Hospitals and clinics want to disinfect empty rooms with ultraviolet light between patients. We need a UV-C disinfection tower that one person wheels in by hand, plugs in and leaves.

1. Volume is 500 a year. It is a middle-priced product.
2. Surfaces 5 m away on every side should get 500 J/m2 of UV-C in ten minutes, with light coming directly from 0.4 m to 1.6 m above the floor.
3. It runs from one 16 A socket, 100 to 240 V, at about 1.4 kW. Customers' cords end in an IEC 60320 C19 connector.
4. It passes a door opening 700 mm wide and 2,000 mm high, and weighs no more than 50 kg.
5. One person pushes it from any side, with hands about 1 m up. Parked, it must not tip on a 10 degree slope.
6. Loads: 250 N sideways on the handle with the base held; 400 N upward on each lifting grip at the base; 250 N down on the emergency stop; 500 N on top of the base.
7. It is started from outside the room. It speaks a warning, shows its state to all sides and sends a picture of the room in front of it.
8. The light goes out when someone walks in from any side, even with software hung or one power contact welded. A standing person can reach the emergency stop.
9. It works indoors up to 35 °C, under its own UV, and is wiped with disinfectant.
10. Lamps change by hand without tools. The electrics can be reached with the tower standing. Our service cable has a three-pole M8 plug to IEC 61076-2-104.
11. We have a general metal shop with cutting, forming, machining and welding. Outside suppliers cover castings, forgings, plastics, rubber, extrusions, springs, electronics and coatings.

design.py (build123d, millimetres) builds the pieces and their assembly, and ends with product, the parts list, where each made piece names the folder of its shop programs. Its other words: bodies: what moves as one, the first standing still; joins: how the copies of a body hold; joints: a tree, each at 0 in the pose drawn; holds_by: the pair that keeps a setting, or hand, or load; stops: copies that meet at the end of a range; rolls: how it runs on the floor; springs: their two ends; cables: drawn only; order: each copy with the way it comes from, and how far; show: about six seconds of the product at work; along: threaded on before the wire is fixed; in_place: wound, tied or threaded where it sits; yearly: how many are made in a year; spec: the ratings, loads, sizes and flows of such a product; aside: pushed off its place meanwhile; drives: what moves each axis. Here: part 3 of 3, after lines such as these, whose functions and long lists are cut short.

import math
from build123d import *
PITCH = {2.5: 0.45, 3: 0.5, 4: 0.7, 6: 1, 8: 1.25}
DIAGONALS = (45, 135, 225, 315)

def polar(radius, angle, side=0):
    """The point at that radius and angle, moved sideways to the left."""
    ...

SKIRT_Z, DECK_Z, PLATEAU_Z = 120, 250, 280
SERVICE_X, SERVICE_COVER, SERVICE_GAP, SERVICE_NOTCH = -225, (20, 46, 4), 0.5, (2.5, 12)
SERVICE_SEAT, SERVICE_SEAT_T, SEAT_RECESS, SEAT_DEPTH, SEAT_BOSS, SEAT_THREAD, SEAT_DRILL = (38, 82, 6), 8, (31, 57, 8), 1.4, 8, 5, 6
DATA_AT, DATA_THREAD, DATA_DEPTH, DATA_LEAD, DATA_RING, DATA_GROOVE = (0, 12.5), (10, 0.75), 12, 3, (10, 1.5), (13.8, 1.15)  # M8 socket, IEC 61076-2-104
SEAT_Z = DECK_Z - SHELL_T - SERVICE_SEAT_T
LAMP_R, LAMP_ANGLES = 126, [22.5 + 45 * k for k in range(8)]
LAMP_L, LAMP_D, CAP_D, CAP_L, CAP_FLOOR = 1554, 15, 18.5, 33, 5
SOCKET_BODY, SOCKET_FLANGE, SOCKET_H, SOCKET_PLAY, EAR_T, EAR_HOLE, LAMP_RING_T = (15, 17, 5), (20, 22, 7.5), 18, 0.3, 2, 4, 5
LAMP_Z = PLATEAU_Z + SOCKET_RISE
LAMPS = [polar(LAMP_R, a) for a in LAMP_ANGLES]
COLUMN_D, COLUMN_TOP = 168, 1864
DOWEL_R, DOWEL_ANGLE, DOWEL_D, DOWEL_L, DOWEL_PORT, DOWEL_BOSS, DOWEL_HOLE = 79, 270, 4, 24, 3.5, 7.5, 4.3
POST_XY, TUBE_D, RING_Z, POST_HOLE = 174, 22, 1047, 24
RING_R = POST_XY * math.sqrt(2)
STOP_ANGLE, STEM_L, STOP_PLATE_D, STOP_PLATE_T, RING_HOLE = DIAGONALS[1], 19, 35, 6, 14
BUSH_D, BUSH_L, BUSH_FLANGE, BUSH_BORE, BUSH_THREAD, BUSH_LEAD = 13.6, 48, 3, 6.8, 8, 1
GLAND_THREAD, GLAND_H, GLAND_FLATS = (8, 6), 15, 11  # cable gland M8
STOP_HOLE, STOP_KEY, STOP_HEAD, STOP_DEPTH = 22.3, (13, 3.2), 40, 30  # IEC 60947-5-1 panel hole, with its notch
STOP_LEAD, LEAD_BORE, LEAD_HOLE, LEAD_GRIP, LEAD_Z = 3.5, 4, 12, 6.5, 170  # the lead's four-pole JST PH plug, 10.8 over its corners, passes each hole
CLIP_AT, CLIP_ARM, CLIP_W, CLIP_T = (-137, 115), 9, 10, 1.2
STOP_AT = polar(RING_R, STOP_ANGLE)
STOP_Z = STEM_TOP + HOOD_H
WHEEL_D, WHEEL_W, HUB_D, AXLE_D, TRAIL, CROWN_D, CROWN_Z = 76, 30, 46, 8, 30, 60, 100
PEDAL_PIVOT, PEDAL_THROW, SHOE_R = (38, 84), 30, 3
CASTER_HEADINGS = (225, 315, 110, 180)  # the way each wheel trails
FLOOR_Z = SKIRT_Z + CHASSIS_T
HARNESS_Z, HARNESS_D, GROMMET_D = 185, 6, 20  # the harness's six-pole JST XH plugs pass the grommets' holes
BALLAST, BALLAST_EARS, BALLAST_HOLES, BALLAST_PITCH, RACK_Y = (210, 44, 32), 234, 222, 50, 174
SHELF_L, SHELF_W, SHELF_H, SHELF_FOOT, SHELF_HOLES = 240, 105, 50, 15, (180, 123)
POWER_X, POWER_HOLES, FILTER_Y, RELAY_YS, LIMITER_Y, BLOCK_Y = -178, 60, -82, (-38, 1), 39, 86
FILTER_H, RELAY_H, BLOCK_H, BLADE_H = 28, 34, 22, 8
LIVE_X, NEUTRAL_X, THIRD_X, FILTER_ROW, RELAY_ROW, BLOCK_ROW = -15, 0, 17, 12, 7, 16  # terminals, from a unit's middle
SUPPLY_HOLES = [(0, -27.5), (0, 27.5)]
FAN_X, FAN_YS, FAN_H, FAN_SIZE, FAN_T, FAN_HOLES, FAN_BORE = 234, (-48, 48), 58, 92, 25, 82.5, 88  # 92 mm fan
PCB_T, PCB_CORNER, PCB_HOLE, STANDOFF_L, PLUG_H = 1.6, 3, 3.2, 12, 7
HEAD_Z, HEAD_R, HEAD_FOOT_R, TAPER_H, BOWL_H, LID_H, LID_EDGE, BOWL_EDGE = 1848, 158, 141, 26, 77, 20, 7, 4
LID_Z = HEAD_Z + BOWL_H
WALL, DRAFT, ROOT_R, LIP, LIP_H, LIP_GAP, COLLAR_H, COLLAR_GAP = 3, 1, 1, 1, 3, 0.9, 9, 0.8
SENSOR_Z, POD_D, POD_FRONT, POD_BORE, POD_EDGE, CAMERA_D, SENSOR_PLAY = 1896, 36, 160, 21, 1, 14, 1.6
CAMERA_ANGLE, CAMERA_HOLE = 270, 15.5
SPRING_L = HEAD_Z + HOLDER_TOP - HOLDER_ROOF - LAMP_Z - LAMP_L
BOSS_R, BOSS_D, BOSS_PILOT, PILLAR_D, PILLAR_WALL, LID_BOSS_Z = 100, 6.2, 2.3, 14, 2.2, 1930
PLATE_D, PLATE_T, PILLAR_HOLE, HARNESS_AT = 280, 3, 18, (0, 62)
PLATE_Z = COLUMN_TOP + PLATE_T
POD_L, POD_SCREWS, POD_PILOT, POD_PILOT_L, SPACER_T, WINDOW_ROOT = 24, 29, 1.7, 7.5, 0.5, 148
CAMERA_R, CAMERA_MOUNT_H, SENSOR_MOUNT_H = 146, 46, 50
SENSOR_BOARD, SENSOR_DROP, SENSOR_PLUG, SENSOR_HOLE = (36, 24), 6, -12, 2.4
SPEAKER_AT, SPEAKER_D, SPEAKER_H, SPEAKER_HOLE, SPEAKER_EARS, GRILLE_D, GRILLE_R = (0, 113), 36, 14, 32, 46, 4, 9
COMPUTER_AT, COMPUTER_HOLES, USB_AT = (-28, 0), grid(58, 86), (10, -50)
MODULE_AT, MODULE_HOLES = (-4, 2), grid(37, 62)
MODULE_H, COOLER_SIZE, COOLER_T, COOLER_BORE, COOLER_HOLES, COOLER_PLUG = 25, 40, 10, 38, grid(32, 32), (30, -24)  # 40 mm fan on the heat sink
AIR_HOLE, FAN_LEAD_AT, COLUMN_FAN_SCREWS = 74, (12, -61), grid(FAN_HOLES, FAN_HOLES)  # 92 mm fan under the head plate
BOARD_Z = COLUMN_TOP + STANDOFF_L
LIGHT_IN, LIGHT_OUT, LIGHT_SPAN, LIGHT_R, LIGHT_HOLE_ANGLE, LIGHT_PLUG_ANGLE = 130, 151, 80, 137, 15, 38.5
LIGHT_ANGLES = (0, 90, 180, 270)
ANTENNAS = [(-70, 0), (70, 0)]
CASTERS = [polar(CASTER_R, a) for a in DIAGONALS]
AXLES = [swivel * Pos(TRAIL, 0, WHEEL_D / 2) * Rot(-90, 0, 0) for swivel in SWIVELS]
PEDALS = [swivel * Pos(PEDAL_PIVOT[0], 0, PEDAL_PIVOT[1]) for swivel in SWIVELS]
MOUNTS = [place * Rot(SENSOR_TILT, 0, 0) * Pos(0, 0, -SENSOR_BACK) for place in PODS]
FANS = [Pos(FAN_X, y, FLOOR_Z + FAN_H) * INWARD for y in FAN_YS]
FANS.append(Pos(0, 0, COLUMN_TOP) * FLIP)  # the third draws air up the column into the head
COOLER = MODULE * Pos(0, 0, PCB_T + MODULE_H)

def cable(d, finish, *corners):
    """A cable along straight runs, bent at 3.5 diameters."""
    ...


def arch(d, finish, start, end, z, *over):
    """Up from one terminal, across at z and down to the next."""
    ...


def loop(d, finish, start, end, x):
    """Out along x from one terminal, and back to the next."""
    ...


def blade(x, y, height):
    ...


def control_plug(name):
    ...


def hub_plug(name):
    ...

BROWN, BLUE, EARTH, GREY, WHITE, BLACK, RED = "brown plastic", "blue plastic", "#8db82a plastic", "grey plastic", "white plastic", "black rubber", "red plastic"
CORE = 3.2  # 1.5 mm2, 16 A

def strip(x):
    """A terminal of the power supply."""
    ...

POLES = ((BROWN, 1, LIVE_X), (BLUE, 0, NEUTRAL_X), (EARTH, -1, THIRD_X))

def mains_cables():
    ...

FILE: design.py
def rack_cables(s):
    """One rack of four ballasts (s: -1 front, 1 rear): its three cores, looped mains, lamp leads and the fault loop."""
    end, inner, outer = BALLAST[0] / 2 - 2, s * (RACK_Y - BALLAST_PITCH / 2), s * (RACK_Y + BALLAST_PITCH / 2)
    low, high = FLOOR_Z + 18, FLOOR_Z + SHELF_H + 18
    fault = control_plug("rear rack" if s > 0 else "front rack")
    sockets = [(*polar(LAMP_R, s * a), PLATEAU_Z - SOCKET_H) for a in LAMP_ANGLES[:4]]
    under = [(x, y, 232) for x, y, z in sockets]
    cables = []
    for finish, k, x in POLES:
        start, run, y = blade(x, BLOCK_Y + BLOCK_ROW * (s > 0), BLOCK_H), -143 - 5 * k, inner - s * (9 - 4 * k)
        across = [(start[0], y, 208), (-138, y, high)] if s > 0 else [(run, 35, 208), (run, -100, 208), (run, y, high)]
        cables.append(cable(CORE, finish, start, (*start[:2], 208), *across, (-end, y, high)))
    # Each lead leaves a ballast straight for the 15 of its plug
    return cables + [
        loop(6, GREY, (-end, inner + s * 9, high), (-end, outer + s * 9, high), -139),
        loop(6, GREY, (-end, outer - s * 9, high), (-end, outer - s * 9, low), -139),
        loop(6, GREY, (-end, outer + s * 9, low), (-end, inner + s * 9, low), -139),
        cable(5, WHITE, (end, inner, low), (145, inner, low), (145, inner, 232), under[0], sockets[0]),
        cable(5, WHITE, (end, inner, high), (138, inner, high), (138, inner, 232), under[1], sockets[1]),
        cable(5, WHITE, (end, outer, high), (138, outer, high), (138, outer, 232), under[2], sockets[2]),
        cable(5, WHITE, (end, outer, low), (145, outer, low), (145, outer, 239), (-60, s * 160, 232), under[3], sockets[3]),
        cable(2.5, BLACK, fault, (*fault[:2], high), (150, s * 120, high), (128, inner - s * 13, high), (end, inner - s * 13, high)),
        loop(2.5, BLACK, (end, inner + s * 13, high), (end, outer - s * 13, high), 129),
        loop(2.5, BLACK, (end, outer + s * 13, high), (end, outer + s * 13, low), 129),
        loop(2.5, BLACK, (end, outer - s * 13, low), (end, inner + s * 13, low), 129)]

def signal_cables():
    stop, head, service, top = control_plug("stop"), control_plug("head"), control_plug("service"), hub_plug("harness")
    out, run, clip_z, port = polar(RING_R - 27, STOP_ANGLE), CLIP_AT[1], FLOOR_Z + CLIP_T + STOP_LEAD / 2, (SERVICE_X + DATA_AT[0], DATA_AT[1])
    cables = [cable(STOP_LEAD, "yellow plastic", (*STOP_AT, STOP_Z - STOP_DEPTH), (*STOP_AT, RING_Z - BUSH_L), (*polar(RING_R + 6, STOP_ANGLE), LEAD_Z), (*out, LEAD_Z),
                    (out[0], run, clip_z), (CLIP_AT[0] + 11, run, clip_z), (-70, run, LEAD_Z), (120, run, LEAD_Z), (*stop[:2], LEAD_Z), stop),
              # The service socket's lead lies in a bight over the terminal roof, which lets the shell lift 300
              arch(DATA_LEAD, GREY, (*port, SEAT_Z - DATA_DEPTH), service, 211, (-238, -10), (-238, -55), (-212, -55), (-212, 118), (110, 118)),
              cable(HARNESS_D, BLACK, head, (*head[:2], HARNESS_Z), (108, 0, HARNESS_Z), (40, 0, HARNESS_Z), (40, 0, 330), (*HARNESS_AT, 600),
                    (*HARNESS_AT, 1916), (*top[:2], 1916), top)]
    for s, finish in ((-1, RED), (1, BLACK)):
        x, y, z = control_plug("supply")
        cables.append(arch(2.4, finish, strip(15 + 5 * s), (x + 2 * s, y, z), 175))
    for k, relay in enumerate(RELAY_YS):
        cables.append(arch(3.5, GREY, blade(THIRD_X, relay, RELAY_H), control_plug(f"relay {k + 1}"), 216 + 5 * k, (-70, 110), (60, 110)))
    for k, y in enumerate(FAN_YS):
        cables.append(arch(3, RED, control_plug(f"fan {k + 1}"), (FAN_X - FAN_T / 2, y, FLOOR_Z + FAN_H + FAN_SIZE / 2), 242))
    return cables


def head_cables():
    board, lid, light_z = BOARD_Z + PCB_T, LID_Z + LID_H - WALL, LID_BOSS_Z + 2.5
    usb, light = (COMPUTER_AT[0] + USB_AT[0], USB_AT[1] + 9, board + 12), hub_plug("light")
    fan, fan_z = hub_plug("fan"), COLUMN_TOP - FAN_T / 2
    cooler, header = tuple(COOLER.position + Vector(COOLER_SIZE / 2, -14, 2)), (COMPUTER_AT[0] + COOLER_PLUG[0], COOLER_PLUG[1], board + PLUG_H)
    cables = [arch(4, GREY, hub_plug("computer"), (COMPUTER_AT[0] + 34, 0, board + PLUG_H), 1900, (32, 40), (-4, 40)),
              arch(2.5, RED, hub_plug("speaker"), (*SPEAKER_AT, PLATE_Z + SPEAKER_H), 1897, (55, 70)),
              cable(3.5, BLACK, (0, -CAMERA_R, SENSOR_Z), (0, -115, SENSOR_Z), (usb[0], -80, usb[2]), usb),
              cable(2.5, RED, (FAN_LEAD_AT[0], -FAN_SIZE / 2, fan_z), (*FAN_LEAD_AT, fan_z), (*FAN_LEAD_AT, 1898), (14, -30, 1898), (*fan[:2], 1898), fan),
              cable(2, RED, cooler, (*header[:2], cooler[2]), header)]
    for k, place in enumerate(MOUNTS, 1):
        start, (behind, plug) = hub_plug(f"sensor {k}"), [tuple((place * Pos(0, SENSOR_PLUG, -back)).position) for back in (35, 4)]
        cables.append(cable(2.5, GREY, start, (*start[:2], behind[2]), behind, plug))
    # The ring of light is fed at both ends and linked from board to board; its leads and the antennas' let the lid lift 100
    for s, finish in ((-1, RED), (1, BLACK)):
        r = LIGHT_R + s
        for end in (-1, 1):
            start, bend, z = (light[0] + 0.7 * end, light[1] - s, light[2]), -45 + end * (1.5 - s), light_z + 0.7 * s
            bight = [(*at, 1917 + 1.5 * s + 3 * end) for at in (start[:2], (0, -20), (0, -60), polar(80, bend))]
            cables.append(cable(1.2, finish, start, *bight, (*polar(105, bend), z), (*polar(r, bend), z), (*polar(r, -45 + end * (45 - LIGHT_PLUG_ANGLE)), z)))
        for a in LIGHT_ANGLES[:3]:
            cables.append(cable(1.2, finish, *[(*polar(r, a + b), light_z) for b in (LIGHT_PLUG_ANGLE, 45, 90 - LIGHT_PLUG_ANGLE)]))
    for k, ((x, y), bight) in enumerate(zip(ANTENNAS, ([(-100, 60), (-110, -10)], [(-20, 90), (60, 85)]))):
        cables.append(arch(1.2, BLACK, (COMPUTER_AT[0] - 22 + 4 * k, 42, board + 3), (x, y + 18, lid - 0.6), 1925, *bight))
    return cables


# The product

def copies(name, first, last=None):
    """Name-1 to Name-first, or Name-first to Name-last."""
    return [f"{name}-{k}" for k in (range(first, last + 1) if last else range(1, first + 1))]


def put(names, way=(0, 0, 1), travel=40):
    return {"put": [names] if isinstance(names, str) else names, "from": list(way), "travel": travel}


def tapped(d, points, z0, z1):
    return [{"male": False, "d": d, "pitch": PITCH[d], "from": [x, y, z0], "to": [x, y, z1]} for x, y in points]


def threaded(d, pitch, z0, z1):
    return [{"male": True, "d": d, "pitch": pitch, "from": [0, 0, z0], "to": [0, 0, z1]}]


def made(material, finish, folder):
    return {"folder": folder, "material": material, "finish": finish}


def bought(name, finish, grams, **more):
    return {"bought": name, "finish": finish, "grams": grams, **more}


def heading(angle):
    return (*polar(1, angle), 0)


BELOW, LEFT, RIGHT = (0, 0, -1), (-1, 0, 0), (1, 0, 0)
PAINT = "#70767a paint"
CASTER = "swivel castor 76 mm with brake, plate 92 x 60, 80 kg"
LAMP = "UV-C lamp 155 W 253.7 nm, T5 x 1554, four-pin single-ended"
FAN = "axial fan with brushless motor, 92 x 92 x 25, 12 V 2 W, 2400 rpm"
FILTER = "line filter 250 V 16 A"
STOP = "emergency stop button 22 mm, mushroom 40 mm, IP65, latching, two NC contacts 6 A"
SOCKET = "four-pin ceramic lamp socket with raised head, stainless flange, silicone seal and plugged lead, 600 V 2 A"
SMALL_FAN = "axial fan with brushless motor, 40 x 40 x 10, 5 V 0.7 W, 5000 rpm"
CORNER_NAMES = ("rear right", "rear left", "front left", "front right")
CASTER_PARTS = ("plate", "seal", "fork", "axle", "hub", "tyre", "pedal")
FORKS_ASIDE = {f"Caster {part}-{k}": [0, 0, -60] for part in CASTER_PARTS[2:] for k in range(1, 5)}
SHELL = ["Skirt-1", "Deck-1", *copies("Shell tab", 5), *copies("Tab nut", 5), *copies("Seat stud", 2), *copies("Seat nut", 2),
         "Cover seat-1", "Seat gasket-1", "Service socket-1", "Socket O-ring-1", "Service cover-1", "Service screw-1"]
SHELL_HUNG = {name: [0, 0, 300] for name in SHELL}


def sensor_steps(k):
    back = -Plane(MOUNTS[k - 1]).z_dir
    return [{"group": f"sensor {k}", "steps": [
        {"group": f"sensor board {k}", "steps": [put(f"Sensor board-{k}"), put(f"Motion sensor-{k}", -back)]},
        put(f"Sensor pod-{k}"), put(f"@sensor board {k}", back, 25), put(copies("Board spacer", 2 * k - 1, 2 * k), back, 15),
        put(f"Sensor bracket-{k}", back, 20), put(copies("Pod screw", 2 * k - 1, 2 * k), back, 15)]}]


def with_washer(screw, washer, way, travel):
    """A screw that comes with its washer on."""
    return [{"group": screw.lower(), "steps": [put(washer), put(screw, way)]}, put(f"@{screw.lower()}", way, travel)]


def slid_in(name, angle):
    return {"put": [name], "path": [[*polar(-16, angle), 0], [0, 0, 80]]}


product = {
    "name": "UV-C disinfection tower",
    "yearly": 500,
    "pieces": {
        "Chassis plate": made("mild steel S235", "zinc steel", "chassis_plate"),
        "Pedestal tube": made("mild steel S235", "zinc steel", "pedestal_tube"),
        "Pedestal plate": made("mild steel S235", "zinc steel", "pedestal_plate"),
        "Post bracket": made("mild steel S235", "zinc steel", "post_bracket"),
        "Bottom cover": made("galvanised steel DX51D", "zinc steel", "bottom_cover"),
        "Lug": made("aluminium A380", PAINT, "lug"),
        "Skirt": made("aluminium 5052-H32", PAINT, "skirt"),
        "Deck": made("aluminium 5052-H32", PAINT, "deck"),
        "Shell tab": made("aluminium 5052-H32", PAINT, "shell_tab"),
        "Service cover": made("aluminium 5052-H32", PAINT, "service_cover"),
        "Cover seat": made("aluminium 5052-H32", "aluminium", "cover_seat"),
        "Lamp ring": made("aluminium 5052-H32", PAINT, "lamp_ring"),
        "Post gasket": made("foam", "black rubber", "post_gasket"),
        "Seat gasket": made("foam", "dark grey rubber", "seat_gasket"),
        "Ballast shelf": made("galvanised steel DX51D", "zinc steel", "ballast_shelf"),
        "Fan bracket": made("galvanised steel DX51D", "zinc steel", "fan_bracket"),
        "Inlet panel": made("galvanised steel DX51D", PAINT, "inlet_panel"),
        "Terminal roof": made("galvanised steel DX51D", "zinc steel", "terminal_roof"),
        "Foot flange": made("aluminium 6061-T6", "aluminium", "foot_flange"),
        "Column": made("aluminium 6063-T6", "aluminium", "column"),
        "Handle ring": made("stainless steel 304", "stainless steel", "handle_ring"),
        "Post": made("stainless steel 304", "stainless steel", "post"),
        "Post plug": made("stainless steel 304", "stainless steel", "post_plug"),
        "Stop stem": made("stainless steel 304", "stainless steel", "stop_stem"),
        "Stop plate": made("stainless steel 304", "stainless steel", "stop_plate"),
        "Stop hood": made("aluminium 6061-T6", "#e8c020 paint", "stop_hood"),
        "Lead bush": made("acetal (POM)", "black plastic", "lead_bush"),
        "Deck rail": made("stainless steel 304", "stainless steel", "deck_rail"),
        "Head bowl": made("PC-ABS V0", "#858d92 paint", "head_bowl"),
        "Head lid": made("PC", "#a4b4dc plastic", "head_lid"),
        "Head plate": made("aluminium 5052-H32", "aluminium", "head_plate"),
        "Sensor bracket": made("aluminium 5052-H32", "aluminium", "sensor_bracket"),
        "Camera bracket": made("aluminium 5052-H32", "aluminium", "camera_bracket"),
        "Sensor pod": made("acetal (POM)", "black plastic", "sensor_pod"),
        "Lamp holder": made("silicone", "dark grey rubber", "lamp_holder"),
        "Lamp spring": made("stainless steel 304", "stainless steel", "lamp_spring"),
        "Control board": made("FR4", "green plastic", "control_board"),
        "Head board": made("FR4", "green plastic", "head_board"),
        "Sensor board": made("FR4", "green plastic", "sensor_board"),
        "Light board": made("FR4", "white plastic", "light_board"),

        "Caster plate": bought(CASTER, "zinc steel", 190),
        "Caster seal": bought(CASTER, "#b8402c plastic", 5),
        "Caster fork": bought(CASTER, "black paint", 210),
        "Caster axle": bought(CASTER, "zinc steel", 28),
        "Caster hub": bought(CASTER, "dark grey plastic", 60),
        "Caster tyre": bought(CASTER, "black rubber", 100),
        "Caster pedal": bought(CASTER, "black paint", 45),
        "Lamp tube": bought(LAMP, "#d2f6ff glass", 148, material="glass"),
        "Lamp caps": bought(LAMP, "white plastic", 30, material="ceramic"),
        "Lamp socket": bought(SOCKET, "white plastic", 9, material="ceramic"),
        "Socket flange": bought(SOCKET, "stainless steel", 4, material="stainless steel 304"),
        "Socket seal": bought(SOCKET, "white rubber", 0.2, material="silicone"),
        "Deck seal": bought("self-adhesive closed-cell silicone sponge strip 5 x 4", "dark grey rubber", 7, material="foam"),
        "Dust mat": bought("air filter mat 170 x 5 with a self-adhesive rim", "black rubber", 4, material="foam"),
        "Ballast": bought("electronic ballast 155 W 800 mA, 100-240 V, with fault contact", "white paint", 520),
        "Line filter": bought(FILTER, "zinc steel", 115),
        "Filter terminals": bought(FILTER, "black plastic", 15),
        "Relay": bought("power relay DPST 30 A 250 V with a mirror contact, coil 12 V 1.7 W", "black plastic", 88),
        "Inrush limiter": bought("inrush current limiter 100-240 V 16 A, 23 A peak, with bypass relay and thermal fuse", "grey plastic", 90),
        "Terminal block": bought("distribution terminal block, 3 poles x 3, 250 V 25 A", "grey plastic", 60),
        "Power supply": bought("enclosed power supply 100-240 V to 12 V 4.2 A", "aluminium", 230, threads=tapped(3, SUPPLY_HOLES, 0, 6)),
        "Earth tag": bought("earth tag M4 with two 6.3 mm blades", "brass", 2),
        "Toothed washer": bought("toothed lock washer DIN 6797 A 4.3", "zinc steel", 0.1),
        "Shell washer": bought("thick washer DIN 7349 4.3", "zinc steel", 1.2),
        "Column dowel": bought(f"spring pin ISO 8752 {DOWEL_D} x {DOWEL_L}", "stainless steel", 1.5),
        "Caster washer": bought("toothed lock washer DIN 6797 A 6.4", "zinc steel", 0.3),
        "Cable tie": bought("cable tie 4.8 mm", "black plastic", 0.3, material="PA6"),
        "Mains inlet": bought("mains inlet IEC 60320 C20, 250 V 16 A", "black plastic", 22),
        "Breaker": bought("two-pole rocker switch with thermal circuit breaker, 250 V 16 A, snap-in", "black plastic", 28),
        "Stop button": bought(STOP, "red plastic", 38, threads=threaded(22, 1, 0, -14)),
        "Stop button nut": bought("panel nut M22 x 1", "black plastic", 2, threads=[{"male": False, "d": 22, "pitch": 1, "from": [0, 0, 0], "to": [0, 0, 5]}]),
        "Cord connector": bought("mains cord set 3 x 1.5 mm2 with connector IEC 60320 C19, 250 V 16 A", "black plastic", 55),
        "Fan frame": bought(FAN, "black plastic", 65),
        "Fan rotor": bought(FAN, "black plastic", 35),
        "Grommet": bought(f"slit rubber grommet 8 for a {GROMMET_D} mm hole", "black rubber", 2.5, material="rubber EPDM"),
        "Post grommet": bought(f"slit rubber grommet {LEAD_BORE} for a {LEAD_HOLE} mm hole in a {LEAD_GRIP} mm wall", "black rubber", 1, material="rubber EPDM"),
        "Stop gland": bought("cable gland M8 x 1.25 with strain relief, for 2.5 to 4.5 mm", "black plastic", 2, material="PA6",
                             threads=threaded(GLAND_THREAD[0], PITCH[8], 0, -GLAND_THREAD[1])),
        "Lead clip": bought("P-clip cable clamp 3.2 mm, for M4", "white plastic", 0.5, material="PA6"),
        "Service socket": bought("panel socket M8, three poles, IP67 unmated, rear-mounted M10 x 0.75, with potted lead, 30 V 3 A", "nickel", 12,
                                 threads=threaded(*DATA_THREAD, 0, SERVICE_SEAT_T - SEAT_DEPTH)),
        "Seat stud": bought("capacitor-discharge weld stud ISO 13918 PT M4 x 16, AlMg3", "aluminium", 0.6, material="aluminium 5052-H32", threads=threaded(4, PITCH[4], 1.5, 16)),
        "Computer carrier": bought("carrier board for the computer module, with USB and radio card, 12 V", "green plastic", 55),
        "Computer module": bought("embedded GPU computer module 70 x 45 with heat sink, 4 GB, 10 W", "black paint", 85,
                                  threads=tapped(2.5, MODULE_HOLES, 0, 6) + tapped(3, COOLER_HOLES, MODULE_H, MODULE_H - 8)),
        "Cooler frame": bought(SMALL_FAN, "black plastic", 10),
        "Cooler rotor": bought(SMALL_FAN, "black plastic", 5),
        "USB drive": bought("USB drive 64 GB", "black plastic", 4),
        "Camera": bought("USB camera module with 170 degree M12 lens, 5 V 1 W", "black plastic", 18, threads=tapped(2.5, [(-POD_SCREWS / 2, 0), (POD_SCREWS / 2, 0)], 0, 5.5)),
        "Motion sensor": bought("long-range pyroelectric motion sensor EKMC1603112 with Fresnel dome, 12 m, 102 x 92 degrees, 3.3 V", "black plastic", 3, material="HDPE"),
        "Speaker": bought("speaker 36 mm, 8 ohm 2 W", "black plastic", 22),
        "Antenna": bought("self-adhesive flexible antenna 2.4/5 GHz", "black plastic", 1),

        "Inner caster screw": {"bought": "ISO4762 M6x25"},
        "Outer caster screw": {"bought": "ISO4762 M6x12"},
        # The screws of column, head, posts and rails are bought with a locking patch, which their names leave out
        "Column screw": {"bought": "ISO4762 M6x30"},
        "Head screw": {"bought": "ISO4762 M6x20"},
        "Post screw": {"bought": "ISO4762 M8x30"},
        "Rail screw": {"bought": "ISO4762 M8x20"},
        **{name: {"bought": "ISO7045 M4x8"} for name in ("Panel screw", "Clip screw")},
        **{name: {"bought": "ISO4762 M4x12"} for name in ("Shell screw", "Earth screw")},
        "Cover screw": {"bought": "ISO4762 M4x8"},
        "Socket screw": {"bought": "ISO10642 M3x10", "finish": "stainless steel"},
        "Service screw": {"bought": "ISO10642 M3x6", "finish": "stainless steel"},
        "Cooler screw": {"bought": "ISO7045 M3x16"},
        "Hood screw": {"bought": "ISO7045 M3x8", "finish": "stainless steel"},
        "Fan screw": {"bought": "ISO7045 M4x30"},
        "Pod screw": {"bought": "TAPPING 2.2x9.5"},
        **{name: {"bought": "ISO7045 M4x6"} for name in ("Chassis screw", "Ballast screw")},
        **{name: {"bought": "ISO7045 M3x8"} for name in ("Supply screw", "Inlet screw", "Plate screw")},
        **{name: {"bought": "ISO7045 M3x6"} for name in ("Board screw", "Roof screw")},
        **{name: {"bought": "ISO7045 M2.5x6"} for name in ("Camera screw", "Module screw")},
        **{name: {"bought": "TAPPING 2.9x9.5"} for name in ("Bowl screw", "Light screw", "Lid screw")},
        **{name: {"bought": "CLINCH M3"} for name in ("Inlet nut", "Plate nut", "Roof nut")},
        **{name: {"bought": "CLINCH M4"} for name in ("Shelf nut", "Fan nut", "Tab nut")},
        "Chassis nut": {"bought": "CLINCH M6"},
        "Standoff": {"bought": f"STANDOFF M3x{STANDOFF_L}"},
        "Earth stud": {"bought": "STUD M4x12"},
        "Earth nut": {"bought": "ISO4032 M4"},
        "Seat nut": {"bought": "ISO10511 M4"},
        "Socket O-ring": {"bought": f"ORING {DATA_RING[0]}x{DATA_RING[1]}"},
        "Column washer": {"bought": "ISO7089 M6"},
        "Washer": {"bought": "ISO7089 M8"},
        "Board spacer": {"bought": "NYLON M2.5"},
    },
    "bodies": {
        "frame": ["Chassis plate-1"],
        **{f"{name} fork": [f"Caster fork-{k}", f"Caster axle-{k}"] for k, name in enumerate(CORNER_NAMES, 1)},
        **{f"{name} wheel": [f"Caster hub-{k}", f"Caster tyre-{k}"] for k, name in enumerate(CORNER_NAMES, 1)},
        **{f"{name} pedal": [f"Caster pedal-{k}"] for k, name in enumerate(CORNER_NAMES, 1)},
        **{f"rotor {k}": [f"Fan rotor-{k}"] for k in (1, 2, 3)},
        "cooler rotor": ["Cooler rotor-1"],
    },
    "joins": [
        # The frame is MIG welded, its brackets on jig pins through the chassis's holes. The shell is TIG stitched from inside on a jig
        #   that holds skirt and tabs to the deck's post holes and face, so that its seam shows. The handle is TIG welded and ground flush.
        *[[name, "Chassis plate-1", "weld"] for name in ("Pedestal tube-1", *copies("Post bracket", 4))],
        ["Pedestal plate-1", "Pedestal tube-1", "weld"],
        *[[name, "Skirt-1", "weld"] for name in ("Deck-1", *copies("Shell tab", 5))],
        *[[name, f"Post-{k}", "weld"] for k in range(1, 5) for name in ("Handle ring-1", f"Post plug-{k}")],
        *[[name, "Stop stem-1", "weld"] for name in ("Handle ring-1", "Stop plate-1")],
        *[[name, "Deck-1", "weld"] for name in copies("Seat stud", 2)],  # by capacitor discharge, which leaves the face unmarked
        # Self-clinching parts go in size on size, and hold by the sheet that flows into their undercut
        *[[name, "Chassis plate-1", "press"] for name in (*copies("Earth stud", 2), *copies("Chassis nut", 8), *copies("Standoff", 4))],
        *[[name, "Head plate-1", "press"] for name in copies("Plate nut", 12) + copies("Standoff", 5, 12) + copies("Fan nut", 9, 12)],
        *[[name, f"Ballast shelf-{k // 4 + 1}", "press"] for k, name in enumerate(copies("Shelf nut", 8))],
        *[[name, "Fan bracket-1", "press"] for name in copies("Fan nut", 8)],
        *[[name, "Inlet panel-1", "press"] for name in (*copies("Inlet nut", 2), "Earth stud-3")],
        *[[name, "Terminal roof-1", "press"] for name in copies("Roof nut", 2)],
        *[[f"Tab nut-{k}", f"Shell tab-{k}", "press"] for k in range(1, 6)],
        *[[name, "Head bowl-1", "snap"] for name in copies("Lamp holder", 8)],
        *[[name, "Head lid-1", "glue"] for name in copies("Antenna", 2)],
        ["Breaker-1", "Inlet panel-1", "snap"],
        ["Grommet-1", "Pedestal tube-1", "snap"],
        *[[name, "Head plate-1", "snap"] for name in copies("Grommet", 2, 3)],
        ["Post grommet-1", "Post-2", "snap"],
        *[[f"Motion sensor-{k}", f"Sensor board-{k}", "solder"] for k in range(1, 5)],
        *[[name, "Column-1", "press"] for name in copies("Column dowel", 2)],
        ["Deck seal-1", "Pedestal plate-1", "glue"],
        ["Seat gasket-1", "Cover seat-1", "glue"],
        ["Dust mat-1", "Bottom cover-1", "glue"],
        *[[f"Post gasket-{k}", f"Post bracket-{k}", "glue"] for k in range(1, 5)],
        *[[f"Lamp caps-{k}", f"Lamp socket-{k}", "press"] for k in range(1, 9)],
        ["Cord connector-1", "Mains inlet-1", "press"],
        ["USB drive-1", "Computer carrier-1", "press"],
    ],
    "joints": [
        *[{"name": f"{name} swivel", "type": "hinge", "on": "frame", "moves": f"{name} fork", "at": [*at, CROWN_Z], "axis": [0, 0, 1]}
          for name, at in zip(CORNER_NAMES, CASTERS)],
        *[{"name": f"{name} wheel", "type": "hinge", "on": f"{name} fork", "moves": f"{name} wheel", "at": list(place.position), "axis": heading(a + 90)}
          for name, place, a in zip(CORNER_NAMES, AXLES, CASTER_HEADINGS)],
        # The caster's own over-centre spring holds its pedal at both ends, and isn't drawn
        *[{"name": f"{name} lock", "type": "hinge", "on": f"{name} fork", "moves": f"{name} pedal", "at": list(place.position), "axis": heading(a + 90),
           "range": [0, PEDAL_THROW], "holds_by": [f"Caster pedal-{k}", f"Caster fork-{k}"]}
          for k, (name, place, a) in enumerate(zip(CORNER_NAMES, PEDALS, CASTER_HEADINGS), 1)],
        *[{"name": f"fan {k}", "type": "hinge", "on": "frame", "moves": f"rotor {k}", "at": list(place.position), "axis": list(Plane(place).z_dir)}
          for k, place in enumerate(FANS, 1)],
        {"name": "cooler", "type": "hinge", "on": "frame", "moves": "cooler rotor", "at": list(COOLER.position), "axis": [0, 0, 1]},
    ],
    "stops": [{"joint": f"{name} lock", "at": PEDAL_THROW, "between": [f"Caster pedal-{k}", f"Caster tyre-{k}"]} for k, name in enumerate(CORNER_NAMES, 1)],
    "springs": [{"copy": f"Lamp spring-{k}", "from": ["frame", [*at, LAMP_Z + LAMP_L]], "to": ["frame", [*at, LAMP_Z + LAMP_L + SPRING_L]]} for k, at in enumerate(LAMPS, 1)],
    "drives": [*[{"joint": f"fan {k}", "by": [f"Fan frame-{k}", f"Fan rotor-{k}"], "rated": 0.004, "peak": 0.008, "speed": 14400} for k in (1, 2, 3)],
               {"joint": "cooler", "by": ["Cooler frame-1", "Cooler rotor-1"], "rated": 0.0005, "peak": 0.001, "speed": 30000}],
    "rolls": {"along": [1, 0, 0], "wheels": [[f"{name} wheel", f"Caster tyre-{k}"] for k, name in enumerate(CORNER_NAMES, 1)]},
    # Mains, 100 to 240 V, 14.4 A at most: cord, C20 inlet, 16 A breaker, filter, relay 1, relay 2, inrush limiter (23 A peak), terminal block,
    #   two looped racks of four ballasts. Each ballast feeds one lamp socket by a four-core lead, 0.8 A.
    # Earth: the inlet to stud 1 of the chassis, which also takes the filter and the power supply; stud 2 to the terminal block, the racks and
    #   stud 3 of the inlet panel. The shell has an earth screw of its own, from the plated chassis into the clinch nut of its fifth tab.
    #   Column, lamp ring, handle, rails and lugs are bonded by their screws and bare faces.
    # 12 V, 4.2 A: the power supply, fed from the filter, to the control board's J1 and its 4 A fuse. About 2.2 A is drawn.
    #   Relay coils, 0.14 A each behind a 0.5 A fuse, and mirror contacts: J3 and J4. Of the stop button's closed contacts on J2, one lies in the feed
    #   of coil 1 and one in the return of coil 2, so that a short between the channels blows that fuse.
    #   Two 12 V sensor loops come down from the head, each through four optocouplers that conduct only while their sensor is powered and sees no one.
    #   Relay 1 hangs on a latch that loop 1 or either stop contact clears, and that sets only while both relays are open.
    #   Relay 2 hangs on a watchdog that the controller must pulse, and that loop 2 clears.
    #   Fans 1 and 2, 0.17 A each: J5 and J6, switched by Q3. Lamp fault loops: J8 and J9. Service socket: J11, RS-485.
    #   Head: J7, the six-core column harness with 12 V, RS-485 and both sensor loops. A TVS array clamps the RS-485 pair at each of its three plugs.
    # Head board: harness on J1; computer on J2 (12 V 0.9 A, serial, audio); fan 3 on J9 (0.17 A); 3.3 V, 1 A from U1 for the motion sensors on J3 to J6,
    #   the climate sensor and the amplifier of the speaker on J8 (JST XH; fan and light have PH); light boards, 12 V 0.16 A, on J7 through Q1.
    #   The camera hangs on the computer's USB and the cooler on its fan header; remote control and door sign reach it by radio.
    # A sheathed or twisted lead is drawn as one cable, without its plugs and ties
    "cables": mains_cables() + rack_cables(-1) + rack_cables(1) + signal_cables() + head_cables(),
    # Service: with cord and lamps pulled, a hex key takes four rail screws and five shell screws from under the standing
    #   tower; the shell slides up the posts, hangs from the ring by straps through its rail holes, and lays the base open all round.
    #   Four screws from below free the head's lid.
    "order": [
        {"group": "frame", "steps": [put("Chassis plate-1"), put("Pedestal tube-1"), put("Pedestal plate-1"), put(copies("Post bracket", 4))]},
        put("@frame"),
        put(copies("Chassis nut", 8)),
        put(copies("Earth stud", 2) + copies("Standoff", 4), BELOW),
        put(copies("Lug", 4), BELOW, 60),
        *[put([f"Caster {part}-{k}" for part in CASTER_PARTS], BELOW, 60) for k in range(1, 5)],
        {**put(copies("Caster washer", 16), BELOW, 15), "aside": FORKS_ASIDE},
        {**put(copies("Inner caster screw", 8), BELOW, 27), "aside": FORKS_ASIDE},
        put(copies("Outer caster screw", 8), BELOW, 14),
        put(["Line filter-1", "Filter terminals-1", "Inrush limiter-1", "Terminal block-1", *copies("Relay", 2)], travel=170),
        {"put": ["Power supply-1"], "path": [[0, 0, 20], [32, 15, 0], [0, 0, 150]]},
        {"put": ["Control board-1"], "path": [[0, 0, 30], [28, -15, 0], [0, 0, 140]]},
        {"put": copies("Ballast", 2), "path": [[0, 0, 20], [0, -20, 0], [0, 0, 150]]},
        {"put": copies("Ballast", 3, 4), "path": [[0, 0, 20], [0, 20, 0], [0, 0, 150]]},
        put(copies("Earth tag", 2)),
        put(copies("Toothed washer", 2)),
        put([*copies("Earth nut", 2), *copies("Chassis screw", 10), *copies("Board screw", 4), *copies("Ballast screw", 8)]),
        put(copies("Supply screw", 2), BELOW),
        {"group": "inlet panel", "steps": [
            put("Inlet panel-1"), put(copies("Inlet nut", 2), RIGHT), put("Earth stud-3", BELOW), put("Earth tag-3"), put("Toothed washer-3"), put("Earth nut-3"),
            put(["Mains inlet-1", "Breaker-1"], LEFT, 70), put(copies("Inlet screw", 2), LEFT)]},
        put("@inlet panel", travel=140),
        {"group": "fans", "steps": [
            put("Fan bracket-1"), put(copies("Fan nut", 8), RIGHT), *[put([f"Fan frame-{k}", f"Fan rotor-{k}"], LEFT) for k in (1, 2)], put(copies("Fan screw", 8), LEFT)]},
        put("@fans", travel=140),
        *[step for k, s in ((1, -1), (2, 1)) for step in (
            {"group": f"shelf {k}", "steps": [put(f"Ballast shelf-{k}"), put(copies("Shelf nut", 4 * k - 3, 4 * k), BELOW, 20)]},
            {"put": [f"@shelf {k}"], "path": [[0, 0, 40], [0, s * 200, 0]]},
            {"put": copies("Chassis screw", 4 * k + 9, 4 * k + 12), "path": [[0, 0, 70], [0, s * 10, 0], [0, 0, 100]]})],
        put(copies("Chassis screw", 11, 12) + copies("Panel screw", 2), travel=170),
        # The roof goes on once inlet and breaker are wired
        {"group": "roof", "steps": [put("Terminal roof-1"), put(copies("Roof nut", 2), RIGHT, 60)]},
        put("@roof", travel=110),
        put(copies("Roof screw", 2), LEFT),
        {"put": copies("Ballast", 5, 6), "path": [[0, 0, 10], [0, -20, 0], [0, 0, 110]]},
        {"put": copies("Ballast", 7, 8), "path": [[0, 0, 10], [0, 20, 0], [0, 0, 110]]},
        put(copies("Ballast screw", 9, 16)),
        put("Lamp ring-1"),
        put(["Deck seal-1", *copies("Post gasket", 4)]),
        # The sockets are screwed down and their leads plugged and tied while the base is open
        *[put([f"{part}-{k}" for part in ("Lamp socket", "Socket flange", "Socket seal")]) for k in range(1, 9)],
        put(copies("Socket screw", 16)),
        put("Foot flange-1"),
        {"group": "column", "steps": [put("Column-1"), put("Column dowel-1", BELOW), put("Column dowel-2")]},
        put("@column"),
        *[step for k in range(1, 7) for step in with_washer(f"Column screw-{k}", f"Column washer-{k}", BELOW, 190)],
        # At each end of the harness the plug goes through the bare hole, and the slit grommet follows
        put("Grommet-1", RIGHT, 15),
        {"group": "shell", "steps": [
            put("Skirt-1"),
            *[step for k in range(1, 6) for step in ({"group": f"tab {k}", "steps": [put(f"Shell tab-{k}"), put(f"Tab nut-{k}")]}, put(f"@tab {k}", BELOW, 120))],
            put("Deck-1"), put(copies("Seat stud", 2), BELOW, 140),
            {"group": "service socket", "steps": [put("Service socket-1"), put("Socket O-ring-1")]},
            {"group": "seat", "steps": [put("Cover seat-1"), put("@service socket", BELOW), put("Seat gasket-1")]},
            put("@seat", BELOW, 140), put(copies("Seat nut", 2), BELOW, 140), put("Service cover-1"), put("Service screw-1")]},
        put("@shell", travel=1750),
        {"group": "handle", "steps": [put("Handle ring-1"), put(copies("Post", 4), BELOW), put(copies("Post plug", 4), BELOW), put("Stop stem-1"), put("Stop plate-1")]},
        put("@handle", travel=1750),
        {**put(copies("Washer", 4), BELOW, 15), "aside": FORKS_ASIDE},
        {**put(copies("Post screw", 4), BELOW, 35), "aside": FORKS_ASIDE},
        # The stop is wired and tested on a bench with its hood, gland, bush and plug; the cores lie in one loose turn between gland and button.
        #   The shell hangs from the ring while the plug drops down the post behind a draw cord and comes out at its foot.
        {"group": "bush", "steps": [put("Lead bush-1"), put("Stop gland-1")]},
        {"group": "stop", "steps": [put("Stop hood-1"), put("Stop button-1"), put("Stop button nut-1", BELOW, 80), put("@bush", BELOW)]},
        put("@stop", travel=60),
        *[put(f"Hood screw-{k}", heading(STOP_ANGLE + a)) for k, a in ((1, 90), (2, 270))],
        {**put("Post grommet-1", heading(STOP_ANGLE + 180), 20), "aside": SHELL_HUNG},
        {**put("Lead clip-1", travel=160), "aside": SHELL_HUNG},
        {**put("Clip screw-1", travel=160), "aside": SHELL_HUNG},
        put(copies("Shell washer", 5), BELOW),
        put("Toothed washer-4", BELOW),
        put([*copies("Shell screw", 4), "Earth screw-1"], BELOW),
        put(copies("Deck rail", 2), travel=170),
        {**put(copies("Washer", 5, 8), BELOW, 15), "aside": FORKS_ASIDE},
        {**put(copies("Rail screw", 4), BELOW, 35), "aside": FORKS_ASIDE},
        {"group": "head", "steps": [
            put("Head bowl-1"), put(copies("Lamp holder", 8), BELOW), put(copies("Lamp spring", 8), BELOW),
            {"group": "head plate", "steps": [
                put("Head plate-1"), put(copies("Plate nut", 12) + copies("Standoff", 5, 12), BELOW), put([*copies("Fan nut", 9, 12), "Grommet-3"]),
                put(["Fan frame-3", "Fan rotor-3"], BELOW), put(copies("Fan screw", 9, 12), BELOW)]},
            put("@head plate", travel=80), put(copies("Bowl screw", 4)),
            *[step for k, a in enumerate(DIAGONALS, 1) for step in (*sensor_steps(k), slid_in(f"@sensor {k}", a))],
            {"group": "camera", "steps": [put("Camera bracket-1"), put("Camera-1", heading(CAMERA_ANGLE)), put(copies("Camera screw", 2), heading(CAMERA_ANGLE + 180))]},
            slid_in("@camera", CAMERA_ANGLE),
            {"group": "computer", "steps": [
                put("Computer carrier-1"), put("Computer module-1"), put(copies("Module screw", 4), BELOW), put(["Cooler frame-1", "Cooler rotor-1"]), put(copies("Cooler screw", 4))]},
            put(["Speaker-1", "Head board-1"], travel=80), put("@computer", travel=80),
            put(copies("Plate screw", 12) + copies("Board screw", 5, 12)),
            {"put": ["USB drive-1"], "path": [[0, -12, 0], [0, 0, 70]]}]},
        put("@head", travel=60),
        put("Grommet-2", travel=70),
        {"put": ["Cable tie-1"], "in_place": "tied"},
        put(copies("Column washer", 7, 12)),
        put(copies("Head screw", 6)),
        {"group": "lid", "steps": [put("Head lid-1"), put(copies("Light board", 4) + copies("Antenna", 2), BELOW), put(copies("Light screw", 8), BELOW)]},
        put("@lid"),
        *[{"put": [f"Lid screw-{k}"], "path": [[0, 0, -120], [*polar(200, a + 11), 0]]} for k, a in enumerate(LAMP_ANGLES[0::2], 1)],
        {"group": "bottom cover", "steps": [put("Bottom cover-1"), put("Dust mat-1")]},
        put("@bottom cover", BELOW),
        put(copies("Cover screw", 4), BELOW),
        # A lamp goes up into its holder at a slant of 2 degrees, swings in over its socket, and its spring holds it down
        *[{"put": [f"Lamp tube-{k}", f"Lamp caps-{k}"], "path": [[0, 0, 8], [*polar(60, a), 0], [0, 0, 1700]]} for k, a in enumerate(LAMP_ANGLES, 1)],
        put("Cord connector-1", LEFT, 80),
    ],
    "show": [
        {"move": {"roll": 60, **{f"{name} swivel": 180 - a for name, a in zip(CORNER_NAMES, CASTER_HEADINGS)}}, "seconds": 0.8},
        {"move": {"roll": 400}, "seconds": 1.2},
        {"move": {"roll": 300, **{f"{name} swivel": -a for name, a in zip(CORNER_NAMES, CASTER_HEADINGS)}}, "seconds": 1},
        {"move": {f"{name} lock": PEDAL_THROW for name in CORNER_NAMES}, "seconds": 0.7},
        {"light": True, "seconds": 0.5},
        {"move": {"fan 1": 3600, "fan 2": 3600, "fan 3": 3600, "cooler": 3600}, "seconds": 2, "steady": True},
    ],
    "spec": {"size": [None, 555, 1945], "grams": 40000, "volts": 230, "watts": 1400,
             "loads": [{"on": "Handle ring-1", "newtons": 250, "way": [1, 0, 0]}, {"on": "Deck rail-1", "newtons": 400, "way": [0, 0, 1]},
                       {"on": "Stop button-1", "newtons": 250, "way": [0, 0, -1]}, {"on": "Deck-1", "newtons": 500, "at": [0, -230, DECK_Z]}]},
}
